Hand-over note after the visit

The customer is a consumer brand that sells flying toys for ages 14 and up. It wants a caged mini camera quadcopter, made under contract and sold under its own name. Buyers are beginners who fly indoors and send the picture to a phone. Plan on 200,000 a year.

What they need:

- It sits on a palm: at most 120 × 120 mm and 35 mm high, and at most 45 g ready to fly.
- It runs on one 3.7 V lithium cell and flies for 0.09 h, about five and a half minutes, on a charge. It must still climb at half charge.
- It holds its height by itself, because beginners can't.
- It sends a live 1280 × 720 picture to a phone. Control and picture reach 30 m.
- It will fly into walls and curtains, and fall a metre onto hard floors, sometimes in a garage at 0 °C. It should fly on afterwards.
- Users change the battery without tools, and it must not go in the wrong way round. The brand's own USB charging lead stays. It ends in two blades, 0.8 × 1.8 mm and 5.6 mm long, at 2.5 mm pitch, rated 10 A.
- Users can replace a propeller with a small screwdriver.
- Coloured lights tell the nose from the tail.
- It has to pass the electric-toy rules (EN IEC 62115). The brand holds every model to them, whatever its age label. They named two worries: a bare cell within reach, and a rotor blocked by hair or a carpet that overheats its motor.
- The top has a flat field of at least 15 × 30 mm for their printed logo.

Cost: they aim at 9 US dollars ex works for the craft with its battery, without handset and charging lead. They said a competing offer failed on price, not on flight.

Processes and suppliers are ours to choose.

The designer's answer:

## What each rotor has to lift

I aim at 35 g, but my estimate of the pieces adds up to nearer 39 g, so I work the flight loads at 39 g. Each rotor then carries 39 / 4 = 9.8 g in hover, or 0.096 N.

A metre's fall brings 0.039 × 9.81 × 1 = 0.38 J into the feet. That, and not flight, sizes the frame.

## Choices at the brief's limits

| Choice | Taken | Alternative | Why it loses |
|---|---|---|---|
| Drive | Brushed coreless motor, propeller on its shaft | Geared motor | Adds a pinion, gear, shaft and bearings at each rotor, for torque that hover doesn't need |
| | | Brushless motor | Six transistors a motor, 24 in all, against four. The price aim rules it out |
| Battery | Inside a central spine | On top of the deck | 28.8 + 10.8 = 39.6 mm high, over the 35 mm limit |
| Grille | Nine spokes, for now | Openings between spokes under 5 mm | Needs 22 spokes, which with the hub ring cover 26 % of the ring's opening against 12 % |
| Cage walls | Windows, with four slides in the mould | Closed walls, no slides | About 3,000 mm² more wall, 1.0 mm thick: 2.7 g |

## A spine between four rings

The rotor axes stand at ±31 mm in x and y. Each 37 mm propeller turns below a ring 40.6 mm across inside, which is 1.8 mm wider than the tips all round. Between the left and right rings 19.2 mm is left, which takes a battery pack 17.0 mm wide. Rings and spine together make the cage 105.4 mm square.

The motors stand in tubes that reach 15.8 mm below the seam and serve as feet, so there is no separate landing gear. The propeller hubs end at z = 23.9 mm, at least 3.0 mm below the hub rings of the grilles.

Nine is an odd number: when one of the two blades passes a spoke, the other is midway between two.

## Motor against propeller

I take a 6 × 15 mm motor with 19,000 rpm a volt and 0.52 ohm. It gives 60 / (2π × 19,000) = 0.50 mN m an ampere.

- **Hover:** I estimate 34,300 rpm, 0.51 mN m and 1.1 A. The motor's continuous torque is 0.70 mN m. It needs 34,300 / 19,000 + 1.1 × 0.52 = 2.4 V of the cell's 3.7 V.
- **Full throttle:** about 0.86 mN m on a fresh cell, which is over the continuous rating. It is for short climbs only.
- **Blocked:** at 3.7 V the winding would take 3.7 / 0.52 = 7 A. The board therefore cuts each pulse at 2.4 A, and stops all four motors if that lasts 0.3 s.
- **Blocked at low throttle:** a motor that stays under 2.4 A gets at most 2.4 × 0.52 = 1.2 V, half of what hover takes, and that limit never stops it. The controller therefore also stops all four once any of them has been held below flying throttle for 2 s, which ends idling on the ground too. By then about 2.4² × 0.52 × 2 = 6 J has gone into the winding's 0.25 g of copper, and warms it by some 6 / (0.25 × 0.385) = 62 K.

Neighbouring rotors turn against each other, so the propellers come in two hands. The motors' own sintered bushes carry them.

## A frame that bends before it breaks

The lower frame carries everything. Four struts tie each motor tube to the spine, the corner post and the side post. Three are webs 1.3 mm wide, arched below: 1.3 mm deep at the far end and 4.8 mm deep 5 mm from the rotor's axis. The fourth is a channel, 3.4 mm wide, that also takes the motor's leads.

Frame and cage are of polypropylene impact copolymer, which yields in a cold crash instead of cracking.

The motor can is pressed between four flats 5.8 mm apart, down to a ledge. The mould pulls straight, so the bore is drafted and the grip lies near the ledge.

## A pack that fits one way

The cell is a 15 × 38 × 8.5 mm pouch of 350 mAh. It is shut in a case of flame-retardant polypropylene, so nobody handles a bare pouch. The case's socket fits the brand's charging blades, and I put the same blades in the craft.

One upper corner of the case is cut off and the bay's mouth is filled there. The pack enters only nose first and right way up.

A tongue in the bay's floor holds it, and lets go at an estimated 9 N. The tongue is 1.5 mm thick and bends 1.3 mm, 10.9 mm from its root: 1.5 × 1.5 × 1.3 / 10.9² = 2.5 % strain, which polypropylene stands.

## Pieces and processes

At 200,000 a year every plastic piece is injection moulded.

| Piece | Material | Process, and what it asks |
|---|---|---|
| Lower frame | PP | Moulded, straight pull, parted at the top of the struts |
| Upper cage | PP | Moulded, with four slides for the windows |
| Propellers, 2 + 2 | PP | Moulded in two hands |
| Camera bezel | PP | Moulded, pocket open to the rear |
| Inner cover | PP | Moulded, parted along its underside |
| Battery tray and lid | PP V0 | Moulded, with openings through which the mould forms the snaps |
| Flight and video board | FR4 | Etched, placed, reflowed |
| Barometer pad, cell pad | Foam | Die-cut |

Bought: motors, cell, camera module, switch, lamps, connectors and eight 1.4 mm self-tapping screws.

## Boards, leads and antennas

The flight board is a strip of 17.6 × 59 mm above the pack. It holds the controller and radio, the inertial sensor, the barometer and the motor switches. Foam over the barometer shields it from the rotors' wash.

The video board lies in the nose behind the camera. It gives off about 0.9 W, so the belly under it has six slots of 15 × 1.3 mm.

Two 0.6 mm leads run from each motor up a duct in its tube and along the channel, where nubs pinch them below the propeller. They end in keyed plugs. Each board has its own antenna wire of about 31 mm, a quarter wave at 2.4 GHz.

The power button is a tab of the deck, so it needs no piece of its own.

## Assembly and service

1. Press the motors into the frame and lay their leads.
2. Lower the camera, bezel and video board into the nose, and drive one screw.
3. Push in the red lamps, then lay the inner cover and the flight board and drive two screws.
4. Push in the plugs and press on the propellers.
5. Press the cage's eight pegs into the frame and drive five screws from below.
6. Slide in the pack.

The propellers can't pass the grilles, so changing one means sliding out the pack, which covers the tail screw, taking out five screws and pulling the cage's pegs out of the frame.

## Check against the brief

- **Size:** met, 105.4 × 105.4 × 28.8 mm.
- **Mass, 45 g:** to be tested. I aim at 35 g and estimate 39 g.
- **One 3.7 V cell:** met.
- **Flight time, 0.09 h:** to be tested. 0.35 Ah × 0.9 / 3.5 A = 0.09 h, with nothing in hand.
- **Climb at half charge:** to be tested. I estimate thrust at 1.5 times the weight, and 1.3 times when nearly empty.
- **Height hold, and 30 m of control and picture:** to be tested.
- **1280 × 720 picture:** to be tested. The 1600 × 1200 sensor has the pixels; the frame rate over the radio is open.
- **Crashes and a metre's fall at 0 °C:** to be tested. I expect a flat fall to bend the struts past yield, so a foot may stay slightly out of true. That tilts its rotor, so the struts must be worked out for the 0.38 J, or 0.44 J at the 45 g limit, and reshaped if the craft couldn't fly on.
- **Battery change:** met, without tools and one way round only.
- **Charging lead:** its blades fit, but nothing on the case stops them from going in reversed: the two blades are alike and the lead stays as it is. The circuit's 12 A limit alone may not act, as the lead is rated 10 A, so I order the cell with a circuit that also cuts off a reversed charger. Whether it does so with the brand's lead, and whether the lead stands it, is to be tested.
- **Propeller change:** met, with five screws. How often the pegs keep their grip is to be tested.
- **Lights:** blue in front and red toward the rear, but all four shine sideways. Whether they show from straight ahead and behind is to be tested; if not, lamps must face that way.
- **Electric-toy rules:** missed as long as a fingertip can reach the blades. The rest is to be tested, once a cut-off that is still missing has been designed. The cell is enclosed, and a blocked motor is switched off once it draws 2.4 A, or after 2 s below flying throttle. In those 2 s it may stay below 2.4 A and yet above its rated 1.5 A, so that case needs a heat test, also with a motor still hot from flight and started again and again. A rotor that hair only brakes can draw 1.5 to 2.4 A at flying throttle, and nothing switches it off: the flight board needs a cut-off for that too, which isn't designed yet.
- **Logo field:** met, 19 × 34 mm with no rib or boss behind it.
- **Cost:** not costed. Pieces, bought parts and assembly must be priced against the 9 US dollars before release. Brushed direct drive, feet and button moulded in, and a straight-pull frame serve it.

Weak spots, all of them still open:

- The openings between spokes are about 13 mm wide at the ring, so a fingertip can reach the blades. Finger protection is missed. Still to be worked out is how cage and frame can keep fingers off the blades from above, from the sides and from below. Flight time has nothing in hand, so a larger cell must make up for the thrust and mass that this costs, and climb, flight time and mass must be worked out again with it.
- A pinch of about 6 N on a hub ring brings it down onto the propeller. The grille must become stiffer or stand higher; by how much is to be worked out with the finger protection.
- With all four motors at their current limit the cell gives up to 10 A, over its 25 × 0.35 = 8.75 A, until the controller stops them. The larger cell must stand this: at 25 C that takes at least 10 / 25 = 0.40 Ah.

The model doesn't have the finger protection yet: it still has the nine-spoke grilles and the 350 mAh cell.

design.py (build123d, millimetres) builds the pieces and their assembly, and ends with product, the parts list, where each made piece names the folder of its shop programs. Its other words: bodies: what moves as one, the first standing still; joins: how the copies of a body hold; joints: a tree, each at 0 in the pose drawn; after: joints that move first; holds_by: the pair that keeps a setting, or hand, or load; stops: copies that meet at the end of a range; followers: pushed along until they touch; cables: drawn only; order: each copy with the way it comes from, and how far; show: about six seconds of the product at work; comes_out: pulls right out; limbs: a latch, tab or flap that bends as part of its piece; yearly: how many are made in a year; spec: the ratings, loads, sizes and flows of such a product; drives: what moves each axis; balances: it walks, flies, swims or balances. Part 1 of 2:

FILE: design.py
"""Caged mini camera quadcopter. The nose points to -y, so the craft's left is +x; the motor tubes stand on z = 0."""
import math
from functools import cache

from build123d import *


# Rotors
ROTOR = 31.0                                    # each axis lies this far from the middle, in x and in y
CORNERS = [(1, -1), (-1, -1), (-1, 1), (1, 1)]  # front left, front right, rear right, rear left
SIDES = (1, -1)
BLADE_ANGLE = 22.0

# Upper cage
CAGE, CAGE_R, CAGE_WALL = 105.4, 15.5, 1.0
RIM_Z, SEAM_Z, EAVE_Z, DECK_Z = 14.5, 15.8, 27.4, 28.8
ROOF, EDGE_R = 1.0, 0.5
DECK_T = 0.9
DRAFT, RIB_DRAFT, SHUT_OFF = 1.0, 0.6, 3.0
SPINE, SPINE_WALL = 11.2, 1.1                   # half width, and its walls at their root
TOP_RIM = 1.3
RING_R, RING_W, HUB_R, HUB_W = 20.3, 1.1, 3.65, 1.0
SPOKES, SPOKE_W, BAR_W = 9, 0.9, 1.0
SILL_Z, LINTEL, WINDOW_R = 15.7, 1.5, 1.2
CORNER_POST, SIDE_POST_Y, SIDE_POST_W = 44.7, 13.0, 6.2
CORNER_PEG, SIDE_PEG = (46.2, 46.2), (50.0, 12.5)
PILLAR_D, PEG_D, PEG_L = 2.1, 1.4, 3.0
NOSE_NOTCH_W, NOSE_NOTCH_Z = 8.9, 25.6
LEAD_SLOT_Y, LEAD_SLOT_W, LEAD_SLOT_Z = 10.5, 2.8, 22.0
LAMP_NOTCH = (3.5, 2.4)                         # width, height
BUTTON_R, BUTTON_SLOT, BUTTON_NECK, BUTTON_ROOT = 4.1, 0.5, 1.65, -4.8
SYMBOL_R, SYMBOL_W, SYMBOL_DEPTH = 2.2, 0.5, 0.25
BUTTON_PIN_D, BUTTON_PIN_Y = 2.0, 2.5           # the pin stands near the tab's free end, so that the neck bends little
BUTTON_GAP = 0.4                                # over the switch, more than the 0.3 by which the stack under it scatters

# Lower frame
BELLY_Z, BELLY_Y, RAMP_Y, TUB_Y, TUB_X, TUB_WALL = 10.0, 34.0, 43.0, 51.3, 11.1, 0.8
BELLY_R = 1.3
TUBE_R, FOOT_R, TUBE_Z, LEDGE_R = 4.2, 3.9, 16.4, 2.2
FOOT_SLOT, FOOT_NOTCH = (1.4, 5.2), (3.4, 1.1)  # width, height
FOOT_SLOTS, FOOT_BAND_Z = (-45, 45, 135), 2.1   # a band closes each slot above its notch
STRUT_W, STRUT_Z, CROSS = 1.3, 14.5, [(10.6, -9.4), (50.3, 11.3)]
ARCH = [(3.0, 9.4), (5.0, 11.0), (8.0, 12.4), (12.0, 13.5), (16.0, 14.2), (21.0, STRUT_Z)]  # a strut's underside: distance from the rotor, height
CHANNEL_W, GROOVE_W, CHANNEL_DROP, DUCT_R = 3.4, 1.5, 1.5, 5.0
HAUNCH = (3.0, 1.7)                             # under the channel's root: out from the belly, and down it
NUBS_R, NUB_D, NUB_GAP = (9.0, 18.0), 0.9, 1.1
SOCKET_D, SOCKET_Z, SOCKET_DEPTH, PEG_PRESS, GUSSET_R = 3.1, 21.0, 3.3, 0.2, 2.0
WELL_D, WELL_BORE, WELL_Z, WELL_ROOF = 4.8, 3.1, 22.4, 0.8      # screw wells; the one at each side shows on the spine
WELLS = [(SPINE, 0.0), (-SPINE, 0.0), (7.6, -48.7), (-7.6, -48.7)]
TAIL_WELL, TAIL_WELL_Z = (0.0, 46.4), 24.0
BAY_X, BAY_Z, BAY_FRONT, BRIDGE_Y, BRIDGE_WALL = 8.7, 21.9, -16.1, 41.3, 0.8  # battery bay
KEY, KEY_PLAY, KEY_LEAD, MOUTH_LEAD = 1.9, 0.4, 2.5, 0.4    # the pack's upper left corner is cut off, and the bay's is filled
KEEL_Z, RAIL_RAMP = 9.3, (4.0, 1.0)             # underside of tongue and rails; the rails' lead-in, long and deep
LEAD_RISE, GUARD_L, GUARD_T = 9.9, 3.4, 0.85    # the motor leads rise this far from the middle, in x and y, behind a guard
TONGUE_W, TONGUE_L, TONGUE_SLOT = 12.0, 10.0, 1.0
BARB, BARB_L, CATCH_ANGLE = 1.3, 5.4, 55
LATCH_BEND, BUTTON_BEND = 7.2, 4.6              # degrees
VENTS, VENT_Y, VENT_PITCH, VENT_W, VENT_L = 6, -27.4, 2.3, 1.3, 15.0
CRADLE_X, CRADLE_Z, CRADLE_LUG = 3.5, 19.0, 0.8     # holds the camera's bezel
RIB = 0.9

# Screws: 1.4 mm self-tapping, pan head
SCREW_D, SCREW_L, BOARD_SCREW_L, HEAD_D, HEAD_H = 1.4, 4.0, 6.0, 2.7, 1.16
PILOT_D, CLEAR_D, BOSS_D, LEAD_IN = 1.1, 1.6, 3.2, 0.3

# Coreless motor 0615 with a 0.8 mm shaft
MOTOR_D, MOTOR_L, MOTOR_Z, SHAFT_D, SHAFT_OUT = 6.0, 15.0, 18.8, 0.8, 4.0
CAN_WALL, CORE_D, CORE_L, BUSH_D, BUSH_L, MAGNET_D = 0.3, 2.0, 11.0, 1.5, 1.5, 4.2
COIL_D, COIL_WALL, COMMUTATOR_D, CAP_L = 5.1, 0.3, 1.4, 2.2
SEAT_PRESS, SEAT_PLAY, SEAT_LAND = 0.2, 0.05, 2.5

# Propeller
PROP_Z, PROP_HUB_D, PROP_HUB_H, PROP_WAIST, PROP_PRESS = 19.3, 3.0, 4.6, 2.6, 0.1
PROP_BORE = MOTOR_Z + SHAFT_OUT - PROP_Z        # blind: it bottoms on the shaft's end, with the hub clear of the can
DIMPLE_D, DIMPLE_DEPTH = 1.0, 0.3
BLADE_T, BLADE_EDGE, CAMBER = 0.8, 0.5, 0.04
# radius, width in plan, pitch angle, height of the middle over the hub's foot
BLADE = [(0.6, 1.9, 40, 3.2), (2.5, 3.6, 36, 2.85), (5.0, 5.8, 28, 2.7), (8.0, 7.2, 22, 2.75), (11.5, 7.4, 17, 3.0), (14.5, 6.7, 14, 3.25),
         (16.5, 5.6, 12.5, 3.45), (17.8, 4.0, 11.5, 3.6), (18.45, 2.2, 11, 3.65)]

# Camera: a standard 8 x 8 mm module on a 24-way ribbon of 0.5 mm pitch
BEZEL_W, BEZEL_TOP, BEZEL_Y, LENS_Z, LENS_D = 8.3, 24.9, -52.6, 20.9, 6.1
BEZEL_T = 0.8                                   # its lip, which clears the stub of the lower frame's gate
LENS_DOME = 0.9
CAMERA, CAMERA_L, BARREL_L, CAMERA_PRESS = 8.0, 3.4, 1.9, 0.2
BEZEL_NECK, BEZEL_WALL = 2.1, 0.8               # from its face to its box, and the box's front wall
CAMERA_Y = BEZEL_Y + BEZEL_NECK + BEZEL_WALL    # the front of the module's square body
RIBBON_W, RIBBON_NECK, RIBBON_T, RIBBON_R = 12.5, 6.0, 0.3, 1.2
RIBBON_EXIT_Z, RIBBON_END, RIBBON_GRIP = 24.0, 5.0, 3.0     # a stock tail of 13 mm: its stiffened end, and how much of that is in the socket

# Boards and inner cover
PCB = 0.8
FLIGHT_W, FLIGHT_FRONT, FLIGHT_REAR, FLIGHT_Z = 17.6, -28.5, 30.5, 23.1
FLIGHT_SCREW_X, HEADER_Y, FLIGHT_PEG, FLIGHT_PEG_D = 4.9, -18.6, (0.0, 9.0), 1.1
BAROMETER, PAD, PAD_R, PAD_T, PAD_SQUEEZE = (0.0, -9.0), 5.0, 0.8, 3.0, 0.3
VIDEO_W, VIDEO_FRONT, VIDEO_REAR, VIDEO_SCREW, VIDEO_PEG = 17.0, -45.0, -21.8, (6.0, -24.3), (-6.6, -23.7)
VIDEO_EARS = (19.8, 4.0)                        # across and long; they carry the blue lamps
COVER_W, COVER_FRONT, COVER_REAR, COVER_T, COVER_RAMP = 18.6, -23.5, 43.5, 0.8, 5.0
COVER_WINDOWS_Y, COVER_WINDOW = (-7.0, 15.8, 24.5, 31.8), (11.0, 5.5)
COVER_POST, COVER_POST_D = (0.0, 42.4), 1.8     # from the deck; it holds the cover's tail on the bridge
MOTOR_SOCKET, MOTOR_SOCKET_X, MOTOR_PITCH, MOTOR_PLUG = (4.2, 4.5, 1.4), 7.9, 1.2, (2.9, 3.1, 1.25)    # Molex Pico-EZmate, plugged from above
SH_PITCH, SH_SOCKET, SH_SETBACK = 1.0, (5.0, 4.25, 2.9), 0.7        # JST SH, three ways, side entry
SUR_PITCH, SUR_SOCKET = 0.8, (5.4, 2.7, 1.75)   # JST SUR, four ways, side entry
PLUG_OUT = 2.0                                  # a side-entry plug's grip
RIBBON_SOCKET = (14.6, 5.3, 2.3)                # Molex 502244-2430
RIBBON_DROP = CAMERA_Y + CAMERA_L + RIBBON_R + 0.1
RIBBON_SOCKET_Y, RIBBON_Z = RIBBON_DROP + RIBBON_R + RIBBON_END - RIBBON_GRIP, SEAM_Z + PCB + 0.8
SWITCH, SWITCH_H, SWITCH_TRAVEL, PLUNGER_D = (4.2, 2.8, 1.4), 1.9, 0.25, 1.6    # C&K KMR2
HEADER, HEADER_PITCH, HEADER_PIN, HEADER_PIN_L, CONTACT_Z = (6.0, 3.0, 9.6), 2.5, (0.8, 1.8), 5.6, 15.4
BLUE_LAMP, BLUE_LAMP_X, BLUE_LAMP_Y = (0.6, 1.6, 0.6), 9.05, -43.0      # Kingbright APA1606, shining sideways
RED_LAMP, LAMP_CARRIER, RED_LAMP_X, RED_LAMP_Y = (0.8, 2.0, 1.25), (0.8, 3.8, 2.4), 10.3, 23.5     # a chip lamp 0805 on fine wires
LAMP_LIP, LAMP_PRESS = 0.8, 0.1
RADIO_ANTENNA, WIFI_ANTENNA = (6.6, 18.6), (-5.2, -25.8)    # solder holes
LINK_Y, LINK_PITCH = -23.0, 1.5                 # solder holes of the video board
LEAD_D, WIRE_D, FINE_D, TAB_T = 0.6, 0.5, 0.3, 0.2

# Battery pack
PACK_W, PACK_L, PACK_H, PACK_WALL, TRAY_H = 17.0, 51.5, 10.8, 0.8, 7.5
PACK_Y, FLOOR_Z = BAY_FRONT + 0.1, BELLY_Z + TUB_WALL
PACK_END = PACK_Y + PACK_L
NOSE_RAMP, LID_CHAMFER = (2.2, 1.0), 0.4        # the lead-in under the pack's nose, long and high
CELL, CELL_R, CELL_Y = (15.0, 38.0, 8.5), 1.5, 9.5      # 851538 pouch, with 8% of room to swell; from the pack's front
CELL_HEAD = (13.0, 3.0, 5.5)                    # its protection board and folded tabs, under tape
CELL_PAD = (10.0, 24.0, 1.0)
HOOKS_Y, HOOK_W, HOOK_L, HOOK_BARB, BARB_H, HOOK_PLAY = (3.6, 49.0), 2.4, 6.0, 0.4, 1.2, 0.05
PULL_W, PULL_TOP, PULL_RAMP, PULL_END = 14.4, 10.2, 5.0, CAGE / 2 - 0.1 - PACK_Y
PACK_SOCKET, SOCKET_FLOAT = (5.6, 4.2, 3.0), 0.1

LOW = (Align.CENTER, Align.CENTER, Align.MIN)
HIGH = (Align.CENTER, Align.CENTER, Align.MAX)
FLIGHT_TOP, VIDEO_TOP, UNDER_DECK = FLIGHT_Z + PCB, SEAM_Z + PCB, DECK_Z - DECK_T
BEZEL_BOX = LENS_Z - SEAM_Z                     # half its width and height
DECK_BOSSES = [*[(at, WELL_Z, PILOT_D) for at in WELLS], (TAIL_WELL, TAIL_WELL_Z, PILOT_D), (FLIGHT_PEG, FLIGHT_TOP, FLIGHT_PEG_D + 0.4)]  # place, foot, hole


def level(z):
    return Plane.XY.offset(z)


def lean(height, angle=RIB_DRAFT):
    """How far a face with that draft leans over a height."""
    return abs(height) * math.tan(math.radians(angle))


def roof_z(x):
    """The cage's top: a flat deck, and wings that fall to the sides."""
    return DECK_Z - (DECK_Z - EAVE_Z) * max(abs(x) - SPINE, 0) / (CAGE / 2 - SPINE)


def block(x0, x1, y0, y1, z0, z1, draft=0.0):
    """A block that narrows by its draft from z0 toward z1."""
    with BuildPart() as part:
        with BuildSketch(level(z0)):
            with Locations(((x0 + x1) / 2, (y0 + y1) / 2)):
                Rectangle(abs(x1 - x0), abs(y1 - y0))
        if draft:
            extrude(amount=z1 - z0, taper=draft)
        else:
            extrude(amount=z1 - z0)
    return part.part


def turned(profile, at=(0, 0)):
    """A round body from its corners (radius, height)."""
    with BuildPart() as part:
        with BuildSketch(Plane.XZ):
            Polygon(*profile, align=None)
        revolve(axis=Axis.Z)
    return part.part.translate((*at, 0))


def post(at, d, z0, z1, draft=RIB_DRAFT):
    """A round post or core pin, d across at z0, that narrows toward z1."""
    return turned([(0, z0), (d / 2, z0), (d / 2 - lean(z1 - z0, draft), z1), (0, z1)], at)


def pilot(at, d, mouth, floor, draft=0.0):
    """A hole with a lead-in, d across at half its depth."""
    step, taper = math.copysign(LEAD_IN, floor - mouth), lean(floor - mouth, draft) / 2
    return turned([(0, mouth), (d / 2 + LEAD_IN * 0.6, mouth), (d / 2 + taper, mouth + step), (d / 2 - taper, floor), (0, floor)], at)


def crush_bore(at, d, press, mouth, floor):
    """A six-sided hole for a pin d across. Three flats are tight by press; what is crushed flows into the corners, so the wall is hardly stretched."""
    with BuildPart() as bore:
        with BuildSketch(level(mouth)):
            RegularPolygon((d - press) / 2, 3, major_radius=False)
            RegularPolygon((d + press) / 2, 3, major_radius=False, rotation=60, mode=Mode.INTERSECT)
        extrude(amount=floor - mouth)
        add(turned([(0, mouth), (d / 2 + press, mouth), (0, mouth + math.copysign(d, floor - mouth))]))
    return bore.part.translate((*at, 0))


def peg(at, d, root, tip):
    """A peg with a chamfered tip."""
    step = math.copysign(LEAD_IN, tip - root)
    return turned([(0, root), (d / 2, root), (d / 2, tip - step), (d / 2 - LEAD_IN * 0.6, tip), (0, tip)], at)


def side_view(corners, half_width):
    """An outline (y, z), drawn out to both sides."""
    with BuildPart() as part:
        with BuildSketch(Plane.YZ):
            Polygon(*corners, align=None)
        extrude(amount=half_width, both=True)
    return part.part


def end_view(corners, y0, y1):
    """An outline (x, z), drawn from y0 back to y1."""
    with BuildPart() as part:
        with BuildSketch(Plane.XZ.offset(-y1)):
            Polygon(*corners, align=None)
        extrude(amount=y1 - y0, dir=(0, -1, 0))
    return part.part


def key_corner(x, z, legs):
    """The outline (x, z) that takes the corner at x, z off at 45 degrees, legs long on both its sides."""
    return [(x - legs - 1, z + 1), (x + 1, z - legs - 1), (x + 1, z + 1)]


def bay_key():
    """The rib in the upper left corner of the bay's mouth: the pack passes it only nose first and right way up. It is square outside and tapers off inside."""
    with BuildPart() as rib:
        for y, legs in ((BRIDGE_Y, KEY - 2.5 * KEY_PLAY), (BRIDGE_Y + KEY_LEAD, KEY - KEY_PLAY), (CAGE, KEY - KEY_PLAY)):
            with BuildSketch(Plane.XZ.offset(-y)):
                Polygon(*key_corner(PACK_W / 2, FLOOR_Z + PACK_H, legs), align=None)
        loft(ruled=True)
    return rib.part


def four(shape):
    """A feature of the rear left quarter, and its mirror images in the other three."""
    pair = [shape, shape.mirror(Plane.YZ)]
    return pair + [half.mirror(Plane.XZ) for half in pair]


# ---------------------------------------------------------------- upper cage

def cage_body(wall, roof):
    """The cage's outer body, or the room under a wall and a roof of these thicknesses."""
    with BuildPart() as part:
        with BuildSketch(level(RIM_Z)):
            RectangleRounded(CAGE - 2 * wall, CAGE - 2 * wall, CAGE_R - wall)
        extrude(amount=DECK_Z - RIM_Z + 1, taper=RIB_DRAFT)
        with BuildSketch(Plane.XZ):
            Polygon((-CAGE, 0), (CAGE, 0), *[(x, roof_z(x) - roof) for x in (CAGE, SPINE, -SPINE, -CAGE)], align=None)
        extrude(amount=CAGE, both=True, mode=Mode.INTERSECT)
    return part.part


def bar(a, b, width):
    """A straight bar in plan."""
    way = Vector(b) - Vector(a)
    with BuildSketch() as sketch:
        with Locations((Vector(a) + Vector(b)) / 2):
            Rectangle(way.length, width, rotation=math.degrees(math.atan2(way.Y, way.X)))
    return sketch.sketch


def grille_openings():
    """The openings of the left wing: two spoked grilles and the diamond between them."""
    edge, waist = CAGE / 2 - TOP_RIM, ROTOR - RING_R - RING_W / 2
    with BuildSketch() as bars:
        for side in SIDES:
            with Locations((ROTOR, side * ROTOR)):
                Circle(RING_R + RING_W)
                Circle(RING_R, mode=Mode.SUBTRACT)
                with PolarLocations(RING_R / 2 + RING_W / 4, SPOKES, start_angle=-90 * side):
                    Rectangle(RING_R + RING_W / 2, SPOKE_W)
                Circle(HUB_R + HUB_W)
                Circle(HUB_R, mode=Mode.SUBTRACT)
            for x in (SPINE, edge):
                add(bar((x, 0), (ROTOR, side * waist), SPOKE_W))
            with Locations((SIDE_PEG[0] + PILLAR_D / 2, side * SIDE_PEG[1])):
                SlotOverall(2 * PILLAR_D + 0.2, PILLAR_D + 0.2)
        add(bar((SPINE, 0), (edge, 0), SPOKE_W))
        add(bar((ROTOR, -waist), (ROTOR, waist), BAR_W))
    with BuildSketch() as openings:
        with Locations(((SPINE + edge) / 2, 0)):
            Rectangle(edge - SPINE, 2 * edge)
        with Locations(*[(ROTOR + edge / 2, side * (ROTOR + edge / 2)) for side in SIDES]):
            Rectangle(edge, edge, mode=Mode.SUBTRACT)       # the corners are solid plates
        with Locations(*[(ROTOR, side * ROTOR) for side in SIDES]):
            Circle(RING_R + RING_W / 2)
        add(bars.sketch, mode=Mode.SUBTRACT)
    return [face for face in openings.faces() if face.area > 4]


def window_plugs(side_wall):
    """The windows of the left wall, or else of the rear wall, drawn out square to it."""
    if side_wall:
        near, far, top = SIDE_POST_Y - SIDE_POST_W / 2, SIDE_POST_Y + SIDE_POST_W / 2, lambda u: EAVE_Z - LINTEL
        spans, plane = [(-CORNER_POST, -far), (-near, near), (far, CORNER_POST)], Plane.YZ.offset(CORNER_POST + 2)
    else:
        near, top = SPINE + 0.3, lambda u: roof_z(u) - LINTEL - 0.2
        spans, plane = [(-CORNER_POST, -near), (near, CORNER_POST)], Plane((0, CORNER_POST + 2, 0), (-1, 0, 0), (0, 1, 0))
    with BuildPart() as part:
        with BuildSketch(plane) as windows:
            for a, b in spans:
                Polygon((a, SILL_Z), (b, SILL_Z), (b, top(b)), (a, top(a)), align=None)
            fillet(windows.vertices(), WINDOW_R)
        extrude(amount=CAGE / 3)
    return part.part


def spine_wall():
    """The left wall of the spine, which curves round both propellers."""
    with BuildPart() as part:
        with BuildSketch(level(UNDER_DECK)):
            with Locations(*[(ROTOR, side * ROTOR) for side in SIDES]):
                Circle(RING_R + SPINE_WALL)
            with Locations((SPINE - SPINE_WALL / 2, 0)):
                Rectangle(SPINE_WALL, CAGE - CAGE_WALL)
            Rectangle(2 * SPINE, CAGE, mode=Mode.INTERSECT)
            with Locations(*[(ROTOR, side * ROTOR) for side in SIDES]):
                Circle(RING_R, mode=Mode.SUBTRACT)
        extrude(amount=SEAM_Z - UNDER_DECK, taper=RIB_DRAFT)
        notches = [(0, WELL_D + 0.4, WELL_Z), *[(side * LEAD_SLOT_Y, LEAD_SLOT_W, LEAD_SLOT_Z) for side in SIDES],
                   (BLUE_LAMP_Y, LAMP_NOTCH[0], SEAM_Z + LAMP_NOTCH[1]), (RED_LAMP_Y, LAMP_CARRIER[1] + 2 * (LAMP_LIP + LEAD_IN), SEAM_Z + LAMP_CARRIER[2] + 0.2)]
        for y, width, top in notches:
            add(block(BAY_X - 1, SPINE + 2, y - width / 2, y + width / 2, SEAM_Z, top, DRAFT), mode=Mode.SUBTRACT)
    return part.part


def end_notches():
    """The openings for the camera and, for the battery pack."""
    return [block(-NOSE_NOTCH_W / 2, NOSE_NOTCH_W / 2, -CAGE / 2 - 2, -CAGE / 2 + 3, RIM_Z, NOSE_NOTCH_Z, RIB_DRAFT),
            block(-BAY_X - 0.2, BAY_X + 0.2, CAGE / 2 - 3, CAGE / 2 + 2, RIM_Z, BAY_Z + 0.1, RIB_DRAFT) - bay_key()]


def button_slot():
    """The slot that frees the button as a tab of the deck."""
    shoulder = -math.sqrt(BUTTON_R ** 2 - BUTTON_NECK ** 2)
    with BuildSketch() as sketch:
        Circle(BUTTON_R + BUTTON_SLOT / 2)
        Circle(BUTTON_R - BUTTON_SLOT / 2, mode=Mode.SUBTRACT)
        with Locations((0, -BUTTON_R)):
            Rectangle(2 * BUTTON_NECK, BUTTON_R, mode=Mode.SUBTRACT)
        with Locations(*[(side * BUTTON_NECK, (shoulder + BUTTON_ROOT) / 2) for side in SIDES]):
            SlotCenterToCenter(shoulder - BUTTON_ROOT, BUTTON_SLOT, rotation=90)
    return sketch.sketch


def deck_room():
    """The deck is thinner than the grilles."""
    half = SPINE - SPINE_WALL + 0.25
    return cage_body(CAGE_WALL, DECK_T) & block(-half, half, -CAGE, CAGE, EAVE_Z, DECK_Z)


def boss_holes():
    return [pilot(at, hole, foot, UNDER_DECK, RIB_DRAFT) for at, foot, hole in DECK_BOSSES]


def pillar(at, outward):
    """A pillar behind a post of the cage, tied to it by a web, and ending in a peg."""
    top = roof_z(at[0]) - ROOF / 2
    with BuildPart() as part:
        add(post(at, PILLAR_D, top, SOCKET_Z))
        web = block(0, PILLAR_D + 0.15, -0.5, 0.5, top, SOCKET_Z, RIB_DRAFT)
        add(web.rotate(Axis.Z, outward).translate((*at, 0)))
        add(peg(at, PEG_D, SOCKET_Z, SOCKET_Z - PEG_L))
    return part.part


@cache
def make_upper_cage():
    with BuildPart() as cage:
        add(cage_body(0, 0))
        fillet([e for e in cage.edges() if e.bounding_box().min.Z > EAVE_Z - 0.1 and max(abs(e.center().X), abs(e.center().Y)) > ROTOR], EDGE_R)
        for side_wall in (True, False):
            plugs = window_plugs(side_wall)
            add([plugs, plugs.rotate(Axis.Z, 180)], mode=Mode.SUBTRACT)
        add([cage_body(CAGE_WALL, ROOF), deck_room(), *end_notches()], mode=Mode.SUBTRACT)

        # Grilles
        with BuildSketch(level(EAVE_Z - ROOF - 0.2)):
            add(grille_openings())
            mirror(about=Plane.YZ)
        extrude(amount=DECK_Z, mode=Mode.SUBTRACT)

        # Spine walls, and the eight pegs that enter the lower frame
        wall = spine_wall()
        add([wall, wall.mirror(Plane.YZ), *four(pillar(CORNER_PEG, 45)), *four(pillar(SIDE_PEG, 0))])

        # Power button with its moulded symbol
        with BuildSketch(level(DECK_Z)):
            add(button_slot())
        extrude(amount=-DECK_T, mode=Mode.SUBTRACT)
        with BuildSketch(level(DECK_Z)):
            SlotArc(Edge.make_circle(SYMBOL_R, start_angle=-45, end_angle=225), SYMBOL_W)
            with Locations((0, -SYMBOL_R / 2)):
                SlotOverall(1.6 * SYMBOL_R, SYMBOL_W, rotation=90)
        extrude(amount=-SYMBOL_DEPTH, mode=Mode.SUBTRACT)
        add(post((0, BUTTON_PIN_Y), BUTTON_PIN_D, UNDER_DECK, FLIGHT_TOP + SWITCH_H + BUTTON_GAP, DRAFT))

        # Screw bosses, and the boss and post that hold the flight board and the inner cover down
        add([*[post(at, BOSS_D, UNDER_DECK, foot) for at, foot, hole in DECK_BOSSES], post(COVER_POST, COVER_POST_D, UNDER_DECK, BAY_Z + BRIDGE_WALL + COVER_T)])
        add(boss_holes(), mode=Mode.SUBTRACT)

        # A ring that squeezes the rim of the barometer's pad
        squeezed = FLIGHT_TOP + PAD_T * (1 - PAD_SQUEEZE)
        add(turned([(PAD / 2 - RIB, UNDER_DECK), (PAD / 2 + 0.3, UNDER_DECK), (PAD / 2 + 0.2, squeezed), (PAD / 2 - RIB + 0.1, squeezed)], BAROMETER))

        # Two ribs over the bezel's box, so that no crash lifts it out of its cradle
        add([block(side * CRADLE_X, side * (CRADLE_X + RIB), (CAGE_WALL - CAGE) / 2, CAMERA_Y + CAMERA_L, UNDER_DECK, LENS_Z + BEZEL_BOX + 0.2, DRAFT) for side in SIDES])
    return cage.part


# ---------------------------------------------------------------- lower frame

def arched(length, width, drop=0.0, lift=0.0):
    """A strut along x from a rotor's axis: flat on top, arched below and narrowing downward."""
    arch = [(r, z - drop) for r, z in ARCH]
    with BuildPart() as part:
        with BuildSketch(Plane.XZ):
            with BuildLine():
                Spline(*arch, tangents=((1, 1), (1, 0)))
                Polyline(arch[-1], (CAGE, arch[-1][1]), (CAGE, DECK_Z), (arch[0][0], DECK_Z), arch[0])
            make_face()
        extrude(amount=width, both=True)
        add(block(0, length, -width / 2, width / 2, SEAM_Z + lift, BELLY_Z / 2, DRAFT), mode=Mode.INTERSECT)
    return part.part


def from_rotor(shape, toward):
    """Lays a shape that runs along x from the rear left rotor toward a point."""
    return shape.rotate(Axis.Z, math.degrees(math.atan2(toward[1] - ROTOR, toward[0] - ROTOR))).translate((ROTOR, ROTOR, 0))


def reach(point):
    return math.dist(point, (ROTOR, ROTOR))


def gusset(length):
    """The blend from a strut's top into the socket at its end."""
    foot = length - SOCKET_D / 2 + 0.3
    with BuildPart() as part:
        with BuildSketch(Plane.XZ):
            with Locations((foot - GUSSET_R, SEAM_Z)):
                Rectangle(GUSSET_R + 0.2, GUSSET_R, align=Align.MIN)
            with Locations((foot - GUSSET_R, SEAM_Z + GUSSET_R + 0.05)):
                Circle(GUSSET_R, mode=Mode.SUBTRACT)
        extrude(amount=STRUT_W / 2, both=True)
    return part.part


def upright(at, d, z0, z1):
    """A round column that is widest at the seam."""
    return turned([(0, z0), (d / 2 - lean(SEAM_Z - z0), z0), (d / 2, SEAM_Z), (d / 2 - lean(z1 - SEAM_Z), z1), (0, z1)], at)


def motor_seat():
    """A drafted bore down to the ledge. Four flats grip the can: straight at the ledge, and fading out toward the mouth."""
    ledge, bore, grip = MOTOR_Z - MOTOR_L, MOTOR_D / 2 + SEAT_PLAY, MOTOR_D - SEAT_PRESS
    mouth, land = bore + lean(TUBE_Z - ledge), ledge + SEAT_LAND
    with BuildPart() as seat:
        add(block(-grip / 2, grip / 2, -grip / 2, grip / 2, ledge, land))
        add(block(-grip / 2, grip / 2, -grip / 2, grip / 2, land, TUBE_Z, -RIB_DRAFT))
        add(turned([(0, ledge), (bore, ledge), (mouth, TUBE_Z), (0, TUBE_Z)]), mode=Mode.INTERSECT)
        add(turned([(0, TUBE_Z - 2 * LEAD_IN), (grip / 2, TUBE_Z - 2 * LEAD_IN), (mouth + LEAD_IN / 3, TUBE_Z), (0, TUBE_Z)]))
        add([block(0, bore, -FOOT_SLOT[0] / 2, FOOT_SLOT[0] / 2, ledge, FOOT_BAND_Z, DRAFT).rotate(Axis.Z, angle) for angle in FOOT_SLOTS])
    return seat.part


def lead_channel(length):
    """The groove for a motor's two leads, with pairs of nubs that pinch them and keep them from the propeller."""
    with BuildPart() as groove:
        add(arched(length, GROOVE_W, CHANNEL_DROP - RIB, TUBE_Z - SEAM_Z))
        add([post((r, side * (NUB_GAP + NUB_D) / 2), NUB_D, BELLY_Z, TUBE_Z, 0) for r in NUBS_R for side in SIDES], mode=Mode.SUBTRACT)
    return groove.part


@cache
def motor_rooms():
    """The rear left motor's seat, and its leads' duct and channel."""
    inner = (BAY_X,) * 2
    return [motor_seat().translate((ROTOR, ROTOR, 0)),
            from_rotor(block(LEDGE_R - 1, DUCT_R - RIB, -GROOVE_W / 2 - 0.03, GROOVE_W / 2 + 0.03, TUBE_Z, 0, RIB_DRAFT), inner),
            from_rotor(lead_channel(reach(inner)), inner) & block(BAY_X + GUARD_T, CAGE, 0, CAGE, DECK_Z, 0)]


def foot_openings():
    """The hole under the rear left motor, and the three slots in its tube's foot."""
    shapes = [post((0, 0), 2 * LEDGE_R + 0.1, 0, MOTOR_Z - MOTOR_L, DRAFT)]
    for angle in FOOT_SLOTS:
        for (width, height), start, draft in ((FOOT_SLOT, MOTOR_D / 2 - 0.1, DRAFT), (FOOT_NOTCH, LEDGE_R - 1, 20)):
            shapes.append(block(start, TUBE_R + 1, -width / 2, width / 2, 0, height, draft).rotate(Axis.Z, angle))
    return [shape.translate((ROTOR, ROTOR, 0)) for shape in shapes]


def haunch(toward):
    """Deepens the channel where it meets the belly, at its greatest moment in a hard landing."""
    (out, down), under = HAUNCH, STRUT_Z - CHANNEL_DROP
    wedge = end_view([(TUB_X - TUB_WALL / 2, under + 0.5), (TUB_X - TUB_WALL / 2, under - down), (TUB_X - 0.1, under - down), (TUB_X + out, under), (TUB_X + out, under + 0.5)], 0, ROTOR)
    return wedge & from_rotor(block(0, reach(toward) + 1, -CHANNEL_W / 2, CHANNEL_W / 2, SEAM_Z, BELLY_Z / 2, DRAFT), toward)


def motor_pod():
    """The rear left motor tube with its four struts, two peg sockets and one bar of the side's cross."""
    spine_end, spine_side = (TUB_X - 0.5, TUB_Y - 0.9), (TUB_X - TUB_WALL,) * 2
    with BuildPart() as pod:
        add(turned([(0, 0), (FOOT_R, 0), (TUBE_R, SEAM_Z), (TUBE_R - 0.05, TUBE_Z), (0, TUBE_Z)], (ROTOR, ROTOR)))
        add(from_rotor(arched(reach(spine_end), STRUT_W), spine_end))
        for at in (CORNER_PEG, SIDE_PEG):
            add([from_rotor(arched(reach(at), STRUT_W), at), from_rotor(gusset(reach(at)), at), upright(at, SOCKET_D, STRUT_Z - 0.1, SOCKET_Z)])
            add(crush_bore(at, PEG_D, PEG_PRESS, SOCKET_Z, SOCKET_Z - SOCKET_DEPTH), mode=Mode.SUBTRACT)
        add([from_rotor(arched(reach(spine_side) + 1, CHANNEL_W, CHANNEL_DROP), spine_side), haunch(spine_side)])
        add(from_rotor(block(0, DUCT_R, -CHANNEL_W / 2 + 0.05, CHANNEL_W / 2 - 0.05, SEAM_Z, 0, DRAFT), spine_side))
        with BuildSketch(level(STRUT_Z)):
            add(bar(*CROSS, STRUT_W))
        extrude(amount=SEAM_Z - STRUT_Z)
        add([*foot_openings(), block(0, TUB_X - TUB_WALL / 2, -CAGE, CAGE, 0, DECK_Z)], mode=Mode.SUBTRACT)
    return pod.part


def belly(wall):
    """The spine's lower body, or the room inside a wall of that thickness."""
    flat, ramp, low, high = BELLY_Y - wall / 4, RAMP_Y - wall / 4, BELLY_Z + wall, RIM_Z + (SEAM_Z - RIM_Z) * wall / TUB_WALL
    outline = [(-flat, low), (flat, low), (ramp, high), (CAGE, high), (CAGE, DECK_Z), (-CAGE, DECK_Z), (-CAGE, high), (-ramp, high)]
    with BuildPart() as part:
        add(block(-TUB_X + wall, TUB_X - wall, -TUB_Y, TUB_Y, SEAM_Z, low, DRAFT))
        fillet(part.edges().group_by(Axis.Z)[0].filter_by(Axis.Y), BELLY_R - wall)
        add(side_view(outline, SPINE), mode=Mode.INTERSECT)
    return part.part


def mouth_front(z):
    """A point (y, z) of the mouth's front, where the mould's halves shut on each other: it leans back from the rails' ends."""
    return BRIDGE_Y + lean(z - FLOOR_Z + RAIL_RAMP[1], SHUT_OFF), z


def bay_mouth():
    """The way in for the battery pack, open below, under the tail bridge, whose roof has a lead-in at both ends."""
    front, flare = mouth_front(BAY_Z + MOUTH_LEAD)
    outline = [(BRIDGE_Y, 0), (CAGE, 0), (CAGE, flare), (TUB_Y, flare), (TUB_Y - 2 * MOUTH_LEAD, BAY_Z), (front + 2 * MOUTH_LEAD, BAY_Z), (front, flare), mouth_front(FLOOR_Z - RAIL_RAMP[1])]
    with BuildPart() as mouth:
        add(block(-BAY_X - 0.15, BAY_X + 0.15, BELLY_Y, CAGE, KEEL_Z - 1, DECK_Z, RIB_DRAFT))
        add(side_view(outline, SPINE), mode=Mode.INTERSECT)
        add(bay_key(), mode=Mode.SUBTRACT)
    return mouth.part


def bay_throat():
    """Between the mouth and the belly the floor runs on as two rails, whose ramps lift a pack that comes in low."""
    (length, depth), start = RAIL_RAMP, BELLY_Y - 2
    outline = [(start, FLOOR_Z), (BRIDGE_Y - length, FLOOR_Z), mouth_front(FLOOR_Z - depth), mouth_front(SEAM_Z), (start, SEAM_Z)]
    return side_view(outline, SPINE) & block(-BAY_X - 0.1, BAY_X + 0.1, 0, CAGE, SEAM_Z, KEEL_Z, RIB_DRAFT)


def cheeks():
    """The walls that carry the rails."""
    outline = [(BELLY_Y - 1, BELLY_Z), (BRIDGE_Y - RAIL_RAMP[0], KEEL_Z), (BRIDGE_Y, KEEL_Z), (BRIDGE_Y, SEAM_Z), (BELLY_Y - 1, SEAM_Z)]
    return side_view(outline, SPINE) & block(-BAY_X - 1, BAY_X + 1, 0, CAGE, SEAM_Z, KEEL_Z, RIB_DRAFT)


def latch():
    """A tongue in the floor, rooted in a cross rib. Its tip tapers to below the floor; its catch lets the pack go at a pull of about 9 N."""
    root, tip, crest = PACK_END - TONGUE_L, PACK_END + BARB_L, PACK_END + BARB / math.tan(math.radians(CATCH_ANGLE))
    tongue = [(root, KEEL_Z), (tip, KEEL_Z), (tip, KEEL_Z + 0.7), (crest, FLOOR_Z + BARB), (PACK_END, FLOOR_Z), (root, FLOOR_Z)]
    return [side_view(tongue, TONGUE_W / 2), side_view([(root - 5, BELLY_Z), (root - 3, KEEL_Z), (root, KEEL_Z), (root, BELLY_Z)], BAY_X + 1)]


def well_foot(at):
    return BELLY_Z if abs(at[1]) < BELLY_Y else RIM_Z


def well_bores():
    """The wells that the case screws sit in, from below."""
    return [turned([(0, foot), (WELL_BORE / 2, foot), (WELL_BORE / 2 - lean(top - WELL_ROOF - foot), top - WELL_ROOF), (CLEAR_D / 2, top - WELL_ROOF), (CLEAR_D / 2, top), (0, top)], at)
            for at, foot, top in [*[(at, well_foot(at), WELL_Z) for at in WELLS], (TAIL_WELL, BAY_Z, TAIL_WELL_Z)]]


def tail_bridge():
    """Spans the battery's way in, and takes the rear screw."""
    behind = side_view([mouth_front(SEAM_Z), (CAGE, SEAM_Z), (CAGE, DECK_Z), mouth_front(DECK_Z)], SPINE)
    return [block(-BAY_X - 1, BAY_X + 1, BRIDGE_Y, TUB_Y - 0.1, SEAM_Z, BAY_Z + BRIDGE_WALL, RIB_DRAFT) & behind, post(TAIL_WELL, WELL_D, BAY_Z, TAIL_WELL_Z),
            block(-TUB_X + TUB_WALL / 2, TUB_X - TUB_WALL / 2, BRIDGE_Y, RAMP_Y, RIM_Z + 0.1, SEAM_Z)]


def bay_post(y, length):
    """A post on the left of the bay, tied to the belly's wall: it guides the pack and carries the inner cover."""
    inner = BAY_X - lean(SEAM_Z - FLOOR_Z)
    return [block(inner, TUB_X - TUB_WALL / 2, y - length / 2 - 0.1, y + length / 2 + 0.1, FLOOR_Z, SEAM_Z, RIB_DRAFT), block(BAY_X, BAY_X + GUARD_T, y - length / 2, y + length / 2, SEAM_Z, BAY_Z, RIB_DRAFT)]


def lamp_seat():
    """Two slotted posts, into which the left red lamp's carrier is pushed down to the seam."""
    (thick, length, height), back = LAMP_CARRIER, RED_LAMP_X - LAMP_CARRIER[0]
    near, far, top = RED_LAMP[1] / 2 + 0.15, length / 2 + LAMP_LIP, SEAM_Z + height
    with BuildPart() as seat:
        for side in SIDES:
            add([*bay_post(side * (near + far) / 2, far - near), block(BAY_X + 0.1, TUB_X, side * near, side * far, SEAM_Z, top)])
        add(block(back + LAMP_PRESS / 2, RED_LAMP_X - LAMP_PRESS / 2, -length / 2, length / 2, SEAM_Z, DECK_Z), mode=Mode.SUBTRACT)
        add(end_view([(back + thick / 2, top - thick), (RED_LAMP_X + LEAD_IN, top), (back + thick / 2, top)], -length / 2, length / 2), mode=Mode.SUBTRACT)
    return seat.part.translate((0, RED_LAMP_Y, 0))


def camera_cradle():
    """Lugs on the nose wells place the bezel's box, which is pressed down to the floor between two crush ribs."""
    front, back, well = BEZEL_Y + BEZEL_NECK, CAMERA_Y + CAMERA_L + 2 * SEAT_PLAY, WELLS[2][0]
    room, grip, middle = BEZEL_BOX + SEAT_PLAY, BEZEL_BOX - CAMERA_PRESS / 2, (front + back) / 2
    with BuildPart() as cradle:
        add([block(side * CRADLE_X, side * well, front - CRADLE_LUG, back + CRADLE_LUG, SEAM_Z, CRADLE_Z, RIB_DRAFT) for side in SIDES])
        add([block(-room, room, front, back, SEAM_Z, CRADLE_Z), block(-room, room, front, back, CRADLE_Z - 2 * LEAD_IN, CRADLE_Z, -25),
             block(-BEZEL_W / 2 - 0.15, BEZEL_W / 2 + 0.15, -CAGE, back - 1, SEAM_Z, CRADLE_Z, -RIB_DRAFT)], mode=Mode.SUBTRACT)
        rib = end_view([(grip, SEAM_Z), (room, SEAM_Z), (room, CRADLE_Z - 2 * LEAD_IN), (grip, CRADLE_Z - 4 * LEAD_IN)], middle - RIB / 2, middle + RIB / 2)
        add([rib, rib.mirror(Plane.YZ)])
    return cradle.part.solids()


@cache
def make_lower_frame():
    board_posts = [*[((side * FLIGHT_SCREW_X, HEADER_Y), BAY_Z, BOARD_SCREW_L) for side in SIDES], (VIDEO_SCREW, SEAM_Z, SCREW_L)]
    back, rib_x = HEADER_Y - HEADER[1] / 2 - 0.15, FLIGHT_SCREW_X - 0.7
    seat = lamp_seat()
    with BuildPart() as spine:
        add([belly(0), cheeks()])
        add(belly(TUB_WALL), mode=Mode.SUBTRACT)
        add([*[upright(at, WELL_D, well_foot(at), WELL_Z) for at in WELLS], *tail_bridge(), *camera_cradle()])
        add([bay_mouth(), bay_throat(), *well_bores()], mode=Mode.SUBTRACT)

        # The latch, in a cut-out between the rails
        add(block(-TONGUE_W / 2 - TONGUE_SLOT, TONGUE_W / 2 + TONGUE_SLOT, PACK_END - TONGUE_L, BRIDGE_Y, KEEL_Z, FLOOR_Z), mode=Mode.SUBTRACT)
        add(latch())

        # Vents under the video board, in the belly and its front ramp; the rotors draw the air out through the notches in the spine's walls
        with BuildSketch(level(BELLY_Z)):
            with Locations(*[(0, VENT_Y - n * VENT_PITCH) for n in range(VENTS)]):
                SlotOverall(VENT_L, VENT_W)
        extrude(amount=SEAM_Z - BELLY_Z, mode=Mode.SUBTRACT)

        # Guards that keep the motor leads from the pack, and the red lamps' seats
        add([*[copy for shape in bay_post(LEAD_RISE, GUARD_L) for copy in four(shape)], seat, seat.mirror(Plane.YZ)])

        # Posts for the boards, and the box of ribs round the battery header, which stops the pack
        add([*[post(at, BOSS_D, FLOOR_Z, top) for at, top, depth in board_posts],
             post(VIDEO_PEG, 2 * FLIGHT_PEG_D, FLOOR_Z, SEAM_Z), peg(VIDEO_PEG, FLIGHT_PEG_D, SEAM_Z, VIDEO_TOP + 1),
             *[block(side * (rib_x - 1), side * rib_x, back - RIB - 0.1, BAY_FRONT, FLOOR_Z, CONTACT_Z + 2, RIB_DRAFT) for side in SIDES],
             block(-rib_x, rib_x, back - RIB - 0.1, back, FLOOR_Z, CONTACT_Z + 2, RIB_DRAFT), block(-rib_x, rib_x, BAY_FRONT - RIB, BAY_FRONT, FLOOR_Z, CONTACT_Z - HEADER_PIN[1], RIB_DRAFT)])
        add([pilot(at, PILOT_D, top, top - depth, RIB_DRAFT) for at, top, depth in board_posts], mode=Mode.SUBTRACT)
    with BuildPart() as frame:
        add([spine.part, *four(motor_pod())])
        add([shape for room in motor_rooms() for shape in four(room)], mode=Mode.SUBTRACT)
    return frame.part


# ---------------------------------------------------------------- propellers

def blade_line(row, across, over=0.0):
    """A point of a blade's section: across runs from -1 (trailing edge) to 1 (leading edge), over from -1 (face) to 1 (back)."""
    radius, width, pitch, height = row
    bulge = 1 - across ** 2
    thick = (BLADE_EDGE + (BLADE_T - BLADE_EDGE) * bulge) / math.cos(math.radians(pitch))
    return Vector(radius, across * width / 2, height + across * width / 2 * math.tan(math.radians(pitch)) + CAMBER * width * bulge + over * thick / 2)


def blade_section(row):
    face, back = [[blade_line(row, across, over) for across in (-1, 0, 1)] for over in (-1, 1)]
    return Face(Wire([Edge.make_three_point_arc(*face), Edge.make_line(face[2], back[2]), Edge.make_three_point_arc(*back[::-1]), Edge.make_line(back[0], face[0])]))


@cache
def make_propeller_b():
    """Turns anticlockwise, seen from above."""
    hub = PROP_HUB_D / 2
    sections = [blade_section(row) for row in BLADE]
    with BuildPart() as propeller:
        blade = loft(sections)
        add(blade.rotate(Axis.Z, 180))
        add(turned([(0, 0), (hub, 0), (hub, PROP_WAIST), (hub - lean(PROP_HUB_H - PROP_WAIST), PROP_HUB_H - 0.15), (hub - 0.2, PROP_HUB_H), (0, PROP_HUB_H)]))
        add([crush_bore((0, 0), SHAFT_D, PROP_PRESS, 0, PROP_BORE), post((0, 0), DIMPLE_D, PROP_HUB_H, PROP_HUB_H - DIMPLE_DEPTH, 30)], mode=Mode.SUBTRACT)
    return propeller.part


def make_propeller_a():
    """Turns clockwise."""
    with BuildPart() as propeller:
        mirror(make_propeller_b(), about=Plane.XZ)
    return propeller.part


# ---------------------------------------------------------------- nose

def along_y(shape):
    """Turns a shape so that its z runs toward the tail."""
    return shape.rotate(Axis.X, -90)


def bezel_pocket():
    """The module is pressed in to the pocket's floor between four crush ribs, which start as ramps."""
    half, grip, floor = CAMERA / 2 + 0.14, (CAMERA - CAMERA_PRESS) / 2, BEZEL_NECK + BEZEL_WALL
    rib = side_view([(grip, floor), (half + 0.1, floor), (half + 0.1, floor + CAMERA_L), (grip, floor + CAMERA_L - 1.2)], RIB / 2)
    with BuildPart() as pocket:
        add(block(-half, half, -half, half, floor + CAMERA_L, floor, RIB_DRAFT))
        add([rib.rotate(Axis.Z, 90 * n) for n in range(4)], mode=Mode.SUBTRACT)
    return along_y(pocket.part)


def make_camera_bezel():
    """Its origin is the middle of the lens opening, on its face."""
    with BuildPart() as bezel:
        with BuildSketch(Plane.XZ):
            with Locations((0, (BEZEL_TOP + RIM_Z) / 2 - LENS_Z)):
                RectangleRounded(BEZEL_W, BEZEL_TOP - RIM_Z, 0.3)
        extrude(amount=-BEZEL_NECK)
        chamfer(bezel.faces().sort_by(Axis.Y)[0].edges(), 0.2)
        add(block(-BEZEL_W, BEZEL_W, BEZEL_T, BEZEL_NECK, -BEZEL_BOX, -BEZEL_W), mode=Mode.SUBTRACT)    # its lip hangs in front of the nose floor
        add(along_y(block(-BEZEL_BOX, BEZEL_BOX, -BEZEL_BOX, BEZEL_BOX, BEZEL_NECK, BEZEL_NECK + BEZEL_WALL + CAMERA_L, RIB_DRAFT)))  # the box behind the nose wall
        add([bezel_pocket(), along_y(pilot((0, 0), LENS_D + 0.2, 0, BEZEL_NECK + BEZEL_WALL))], mode=Mode.SUBTRACT)
    return bezel.part


def make_camera_module():
    """Its origin is the middle of its square body's front."""
    with BuildPart() as camera:
        add(along_y(block(-CAMERA / 2, CAMERA / 2, -CAMERA / 2, CAMERA / 2, 0, CAMERA_L)))
        add(along_y(post((0, 0), LENS_D, 0, -BARREL_L, 0)))
    return camera.part


def make_camera_lens():
    """The domed glass that fills the bezel's opening."""
    crown, rim = (0, -BARREL_L - LENS_DOME), (LENS_D / 2 - 0.2, -BARREL_L)
    with BuildPart() as lens:
        with BuildSketch(Plane.XY):
            with BuildLine():
                Polyline(crown, (0, -BARREL_L), rim)
                TangentArc(crown, rim, tangent=(1, 0))
            make_face()
        revolve(axis=Axis.Y)
    return lens.part


def make_camera_ribbon():
    """From the top of the module's back into its socket: its tracks fan out between the two bends, and its stiffened end is straight."""
    start, end, high = CAMERA_Y + CAMERA_L, RIBBON_SOCKET_Y + RIBBON_GRIP, RIBBON_EXIT_Z - RIBBON_Z
    half = [(RIBBON_NECK / 2, high + 1), (RIBBON_NECK / 2, high - RIBBON_R), (RIBBON_W / 2, RIBBON_R), (RIBBON_W / 2, -1)]
    with BuildPart() as ribbon:
        with BuildSketch(Plane.YZ):
            with BuildLine():
                FilletPolyline((start, high), (RIBBON_DROP, high), (RIBBON_DROP, 0), (end, 0), radius=RIBBON_R)
            trace(line_width=RIBBON_T)
        extrude(amount=RIBBON_W, both=True)
        add(end_view([*half, *[(-x, z) for x, z in half[::-1]]], start - 1, end + 1), mode=Mode.INTERSECT)
    return ribbon.part


def make_ribbon_socket():
    width, depth, height = RIBBON_SOCKET
    slot = RIBBON_Z - VIDEO_TOP
    with BuildPart() as socket:
        add(block(-width / 2, width / 2, 0, depth, 0, height))
        add(block(-RIBBON_W / 2 - 0.02, RIBBON_W / 2 + 0.02, 0, RIBBON_GRIP, slot - RIBBON_T / 2, slot + RIBBON_T / 2), mode=Mode.SUBTRACT)
    return socket.part


# ---------------------------------------------------------------- boards and inner cover

FLIGHT_HOLES = [(side * FLIGHT_SCREW_X, HEADER_Y, CLEAR_D) for side in SIDES] + [(*FLIGHT_PEG, FLIGHT_PEG_D + 0.2)]
VIDEO_HOLES = [(*VIDEO_SCREW, CLEAR_D), (*VIDEO_PEG, FLIGHT_PEG_D + 0.2)]


def flight_outline():
    with BuildSketch() as outline:
        with Locations((0, (FLIGHT_FRONT + FLIGHT_REAR) / 2)):
            RectangleRounded(FLIGHT_W, FLIGHT_REAR - FLIGHT_FRONT, 1)
    return outline.sketch


def video_outline():
    with BuildSketch() as outline:
        with Locations((0, (VIDEO_FRONT + VIDEO_REAR) / 2)):
            Rectangle(VIDEO_W, VIDEO_REAR - VIDEO_FRONT)
        with Locations((0, BLUE_LAMP_Y)):
            Rectangle(*VIDEO_EARS)
        fillet(outline.vertices(), 0.6)
    return outline.sketch


def board(outline, holes):
    with BuildPart() as part:
        extrude(outline, amount=PCB)
        for x, y, d in holes:
            with Locations((x, y, PCB)):
                Hole(d / 2)
    return part.part

def make_flight_board():
    return board(flight_outline(), FLIGHT_HOLES)


def make_video_board():
    return board(video_outline(), VIDEO_HOLES)


def cover_underside():
    """Its line (y, z): level over the bay, then rising onto the bridge, so that the pack meets no edge."""
    return [(-CAGE, 0), (BRIDGE_Y - COVER_RAMP, 0), (BRIDGE_Y, BRIDGE_WALL), (CAGE, BRIDGE_WALL)]


def make_inner_cover():
    """Roofs the battery bay and carries the flight board."""
    stand, under = FLIGHT_Z - BAY_Z, cover_underside()
    with BuildPart() as cover:
        with BuildSketch():
            with Locations((0, (COVER_FRONT + COVER_REAR) / 2)):
                RectangleRounded(COVER_W, COVER_REAR - COVER_FRONT, 1.5)
            with Locations(*WELLS[:2]):
                Circle(WELL_D / 2 + 0.15, mode=Mode.SUBTRACT)
            with Locations((0, HEADER_Y + HEADER_PIN_L / 2)):
                RectangleRounded(HEADER[0] + 0.4, HEADER[1] + HEADER_PIN_L + 0.6, 0.3, mode=Mode.SUBTRACT)
            with Locations(*[(0, y) for y in COVER_WINDOWS_Y]):
                RectangleRounded(*COVER_WINDOW, 1.5, mode=Mode.SUBTRACT)
        extrude(amount=BRIDGE_WALL + COVER_T)
        add(side_view([*under, *[(y, z + COVER_T) for y, z in under[::-1]]], COVER_W), mode=Mode.INTERSECT)
        for x, y, d in FLIGHT_HOLES:
            add(post((x, y), BOSS_D, COVER_T, stand, DRAFT))
        add(peg(FLIGHT_PEG, FLIGHT_PEG_D, stand, stand + PCB + 1.5))
        for y in (BUTTON_PIN_Y, FLIGHT_REAR - 2.3):         # ribs under the button and the board's tail
            add(block(-SWITCH[0], SWITCH[0], y - RIB / 2, y + RIB / 2, COVER_T, stand, DRAFT))
        with Locations(*[(x, y, stand) for x, y, d in FLIGHT_HOLES[:2]]):
            Hole(CLEAR_D / 2)
    return cover.part


def foam_pad(width, length, thickness):
    with BuildPart() as pad:
        with BuildSketch():
            RectangleRounded(width, length, PAD_R)
        extrude(amount=thickness)
    return pad.part


def make_barometer_pad():
    """Open-cell foam, squeezed between the flight board and a ring under the deck."""
    return foam_pad(PAD, PAD, PAD_T)


def make_socket(size):
    """A side-entry socket; its origin is under its mouth, which faces -y."""
    width, depth, height = size
    with BuildPart() as socket:
        add(block(-width / 2, width / 2, 0, depth, 0, height))
        add(block(0.5 - width / 2, width / 2 - 0.5, 0, depth - 1, 0.45, height - 0.35), mode=Mode.SUBTRACT)
        add(block(-0.3, 0.3, 0, depth - 1, 0.2, 0.45), mode=Mode.SUBTRACT)      # keyway
    return socket.part


def make_plug(size):
    """For the side-entry socket of that size."""
    width, depth, height = size
    with BuildPart() as plug:
        add(block(0.49 - width / 2, width / 2 - 0.49, 0, depth - 1, 0.44, height - 0.34))
        add(block(-0.25, 0.25, 0, depth - 1, 0.25, 0.45))                       # key
        add(block(-width / 2, width / 2, -PLUG_OUT, 0, 0.2, height - 0.1))
    return plug.part


def motor_plug_body(tight):
    """The plug's body with its key, or the room for it; the leads leave through a narrower nose at y = 0."""
    (width, depth, height), floor = MOTOR_PLUG, MOTOR_SOCKET[2] - MOTOR_PLUG[2] + 0.15
    return [block(-width / 2 - tight, width / 2 + tight, 0.5 - tight, 0.5 + depth + tight, floor, floor + height), block(0.35 - width / 2, width / 2 - 0.35, 0, 0.5, floor, floor + height),
            block(0.3, 0.9, depth, depth + 0.9, floor, floor + height)]


def make_motor_socket():
    """Open on top; its origin is under the end at which the leads leave, which faces -y."""
    width, depth, height = MOTOR_SOCKET
    with BuildPart() as socket:
        add(block(-width / 2, width / 2, 0, depth, 0, height))
        add(motor_plug_body(0), mode=Mode.SUBTRACT)
    return socket.part


def make_motor_plug():
    with BuildPart() as plug:
        add(motor_plug_body(0.01))
    return plug.part


def make_switch():
    with BuildPart() as switch:
        Box(*SWITCH, align=LOW)
        with Locations((0, 0, SWITCH[2])):
            Hole(PLUNGER_D / 2 + 0.03, SWITCH[2] / 2)
    return switch.part


def make_switch_plunger():
    with BuildPart() as plunger:
        with Locations((0, 0, SWITCH_H)):
            Cylinder(PLUNGER_D / 2, SWITCH_H - SWITCH[2] / 2 - SWITCH_TRAVEL, align=HIGH)
    return plunger.part


def make_battery_header():
    """Hangs under the flight board; its two blades, at 2.5 mm pitch, point into the bay."""
    with BuildPart() as header:
        Box(*HEADER, align=HIGH)
        with BuildSketch(Plane.XZ.offset(-HEADER[1] / 2)):
            with Locations(*[(side * HEADER_PITCH / 2, CONTACT_Z - FLIGHT_Z) for side in SIDES]):
                Rectangle(*HEADER_PIN)
        extrude(amount=-HEADER_PIN_L)
        chamfer(header.edges().group_by(Axis.Y)[-1], 0.2)
    return header.part


def make_red_lamp():
    """A chip lamp on its carrier, shining toward +x."""
    thick, length, height = LAMP_CARRIER
    with BuildPart() as lamp:
        add(block(-thick, 0, -length / 2, length / 2, 0, height))
        chamfer(lamp.edges().group_by(Axis.Z)[0].filter_by(Axis.Y), 0.2)
        add(block(0, RED_LAMP[0], -RED_LAMP[1] / 2, RED_LAMP[1] / 2, (height - RED_LAMP[2]) / 2, (height + RED_LAMP[2]) / 2))
    return lamp.part


def make_blue_lamp():
    """A chip lamp that is soldered on its side, shining toward +x."""
    with BuildPart() as lamp:
        Box(*BLUE_LAMP, align=LOW)
        with Locations((BLUE_LAMP[0] / 2, 0, 0)):
            Cylinder(BLUE_LAMP[0] - 0.05, BLUE_LAMP[2], align=LOW)
    return lamp.part


# ---------------------------------------------------------------- battery pack; the origin is under the middle of its front

CONTACT_H, LID_Z = CONTACT_Z - FLOOR_Z, PACK_H - PACK_WALL
CATCH_H = LID_Z - HOOK_L + BARB_H               # where the lid's barbs catch


def pack_half(wall, end):
    """The outer body, or the room inside a wall, from the seam between tray and lid to a height."""
    with BuildPart() as part:
        with BuildSketch(level(TRAY_H)):
            with Locations((0, PACK_L / 2)):
                RectangleRounded(PACK_W - 2 * wall, PACK_L - 2 * wall, 1.2 - wall)
        extrude(amount=end - TRAY_H, taper=RIB_DRAFT)
    return part.part


def tray_body(wall):
    """The tray's outer body, or its room. Its nose is ramped below, and its rear edge is square for the latch."""
    length, height = NOSE_RAMP
    lift = wall * math.hypot(length, height) / length
    return pack_half(wall, wall) - side_view([(-length, 2 * height + lift), (-length, lift - height), (2 * length, lift - height)], PACK_W)


def lid_key(wall):
    return end_view(key_corner(PACK_W / 2, PACK_H, KEY + wall * math.sqrt(2)), -1, PACK_L + 1)


def lid_room():
    return pack_half(PACK_WALL, LID_Z) - lid_key(PACK_WALL)


def hook_windows():
    return [block(side * (PACK_W / 2 - PACK_WALL - 0.2), side * PACK_W, y - HOOK_W / 2 - 0.2, y + HOOK_W / 2 + 0.2, 0, CATCH_H + HOOK_PLAY, DRAFT) for side in SIDES for y in HOOKS_Y]


def contact_window():
    half = HEADER_PITCH / 2 + HEADER_PIN[0]
    return block(-half, half, -1, PACK_WALL + 0.3, 0, CONTACT_H + HEADER_PIN[1] / 2 + 0.3, DRAFT)


def hood(wall):
    """The hood at the tray's tail, or its room, open below. Its roof starts as a ramp, so that it catches on no edge of the mouth."""
    half, foot, start = PULL_W / 2 - wall, RIM_Z - FLOOR_Z, PACK_L if wall else PACK_L - PACK_WALL
    outline = [(start, foot), (PULL_END - wall, foot), (PULL_END - wall, PULL_TOP - wall), (PACK_L + PULL_RAMP + wall / 4, PULL_TOP - wall), (PACK_L + 0.1 + wall / 4, TRAY_H - wall), (start, TRAY_H - wall)]
    with BuildPart() as part:
        if wall:
            add(block(-half, half, start, PULL_END - wall, foot, PULL_TOP, RIB_DRAFT))
        else:
            add([block(-half, half, start - 1, PULL_END, TRAY_H, end, RIB_DRAFT) for end in (foot, PULL_TOP)])
        add(side_view(outline, PULL_W), mode=Mode.INTERSECT)
    return part.part
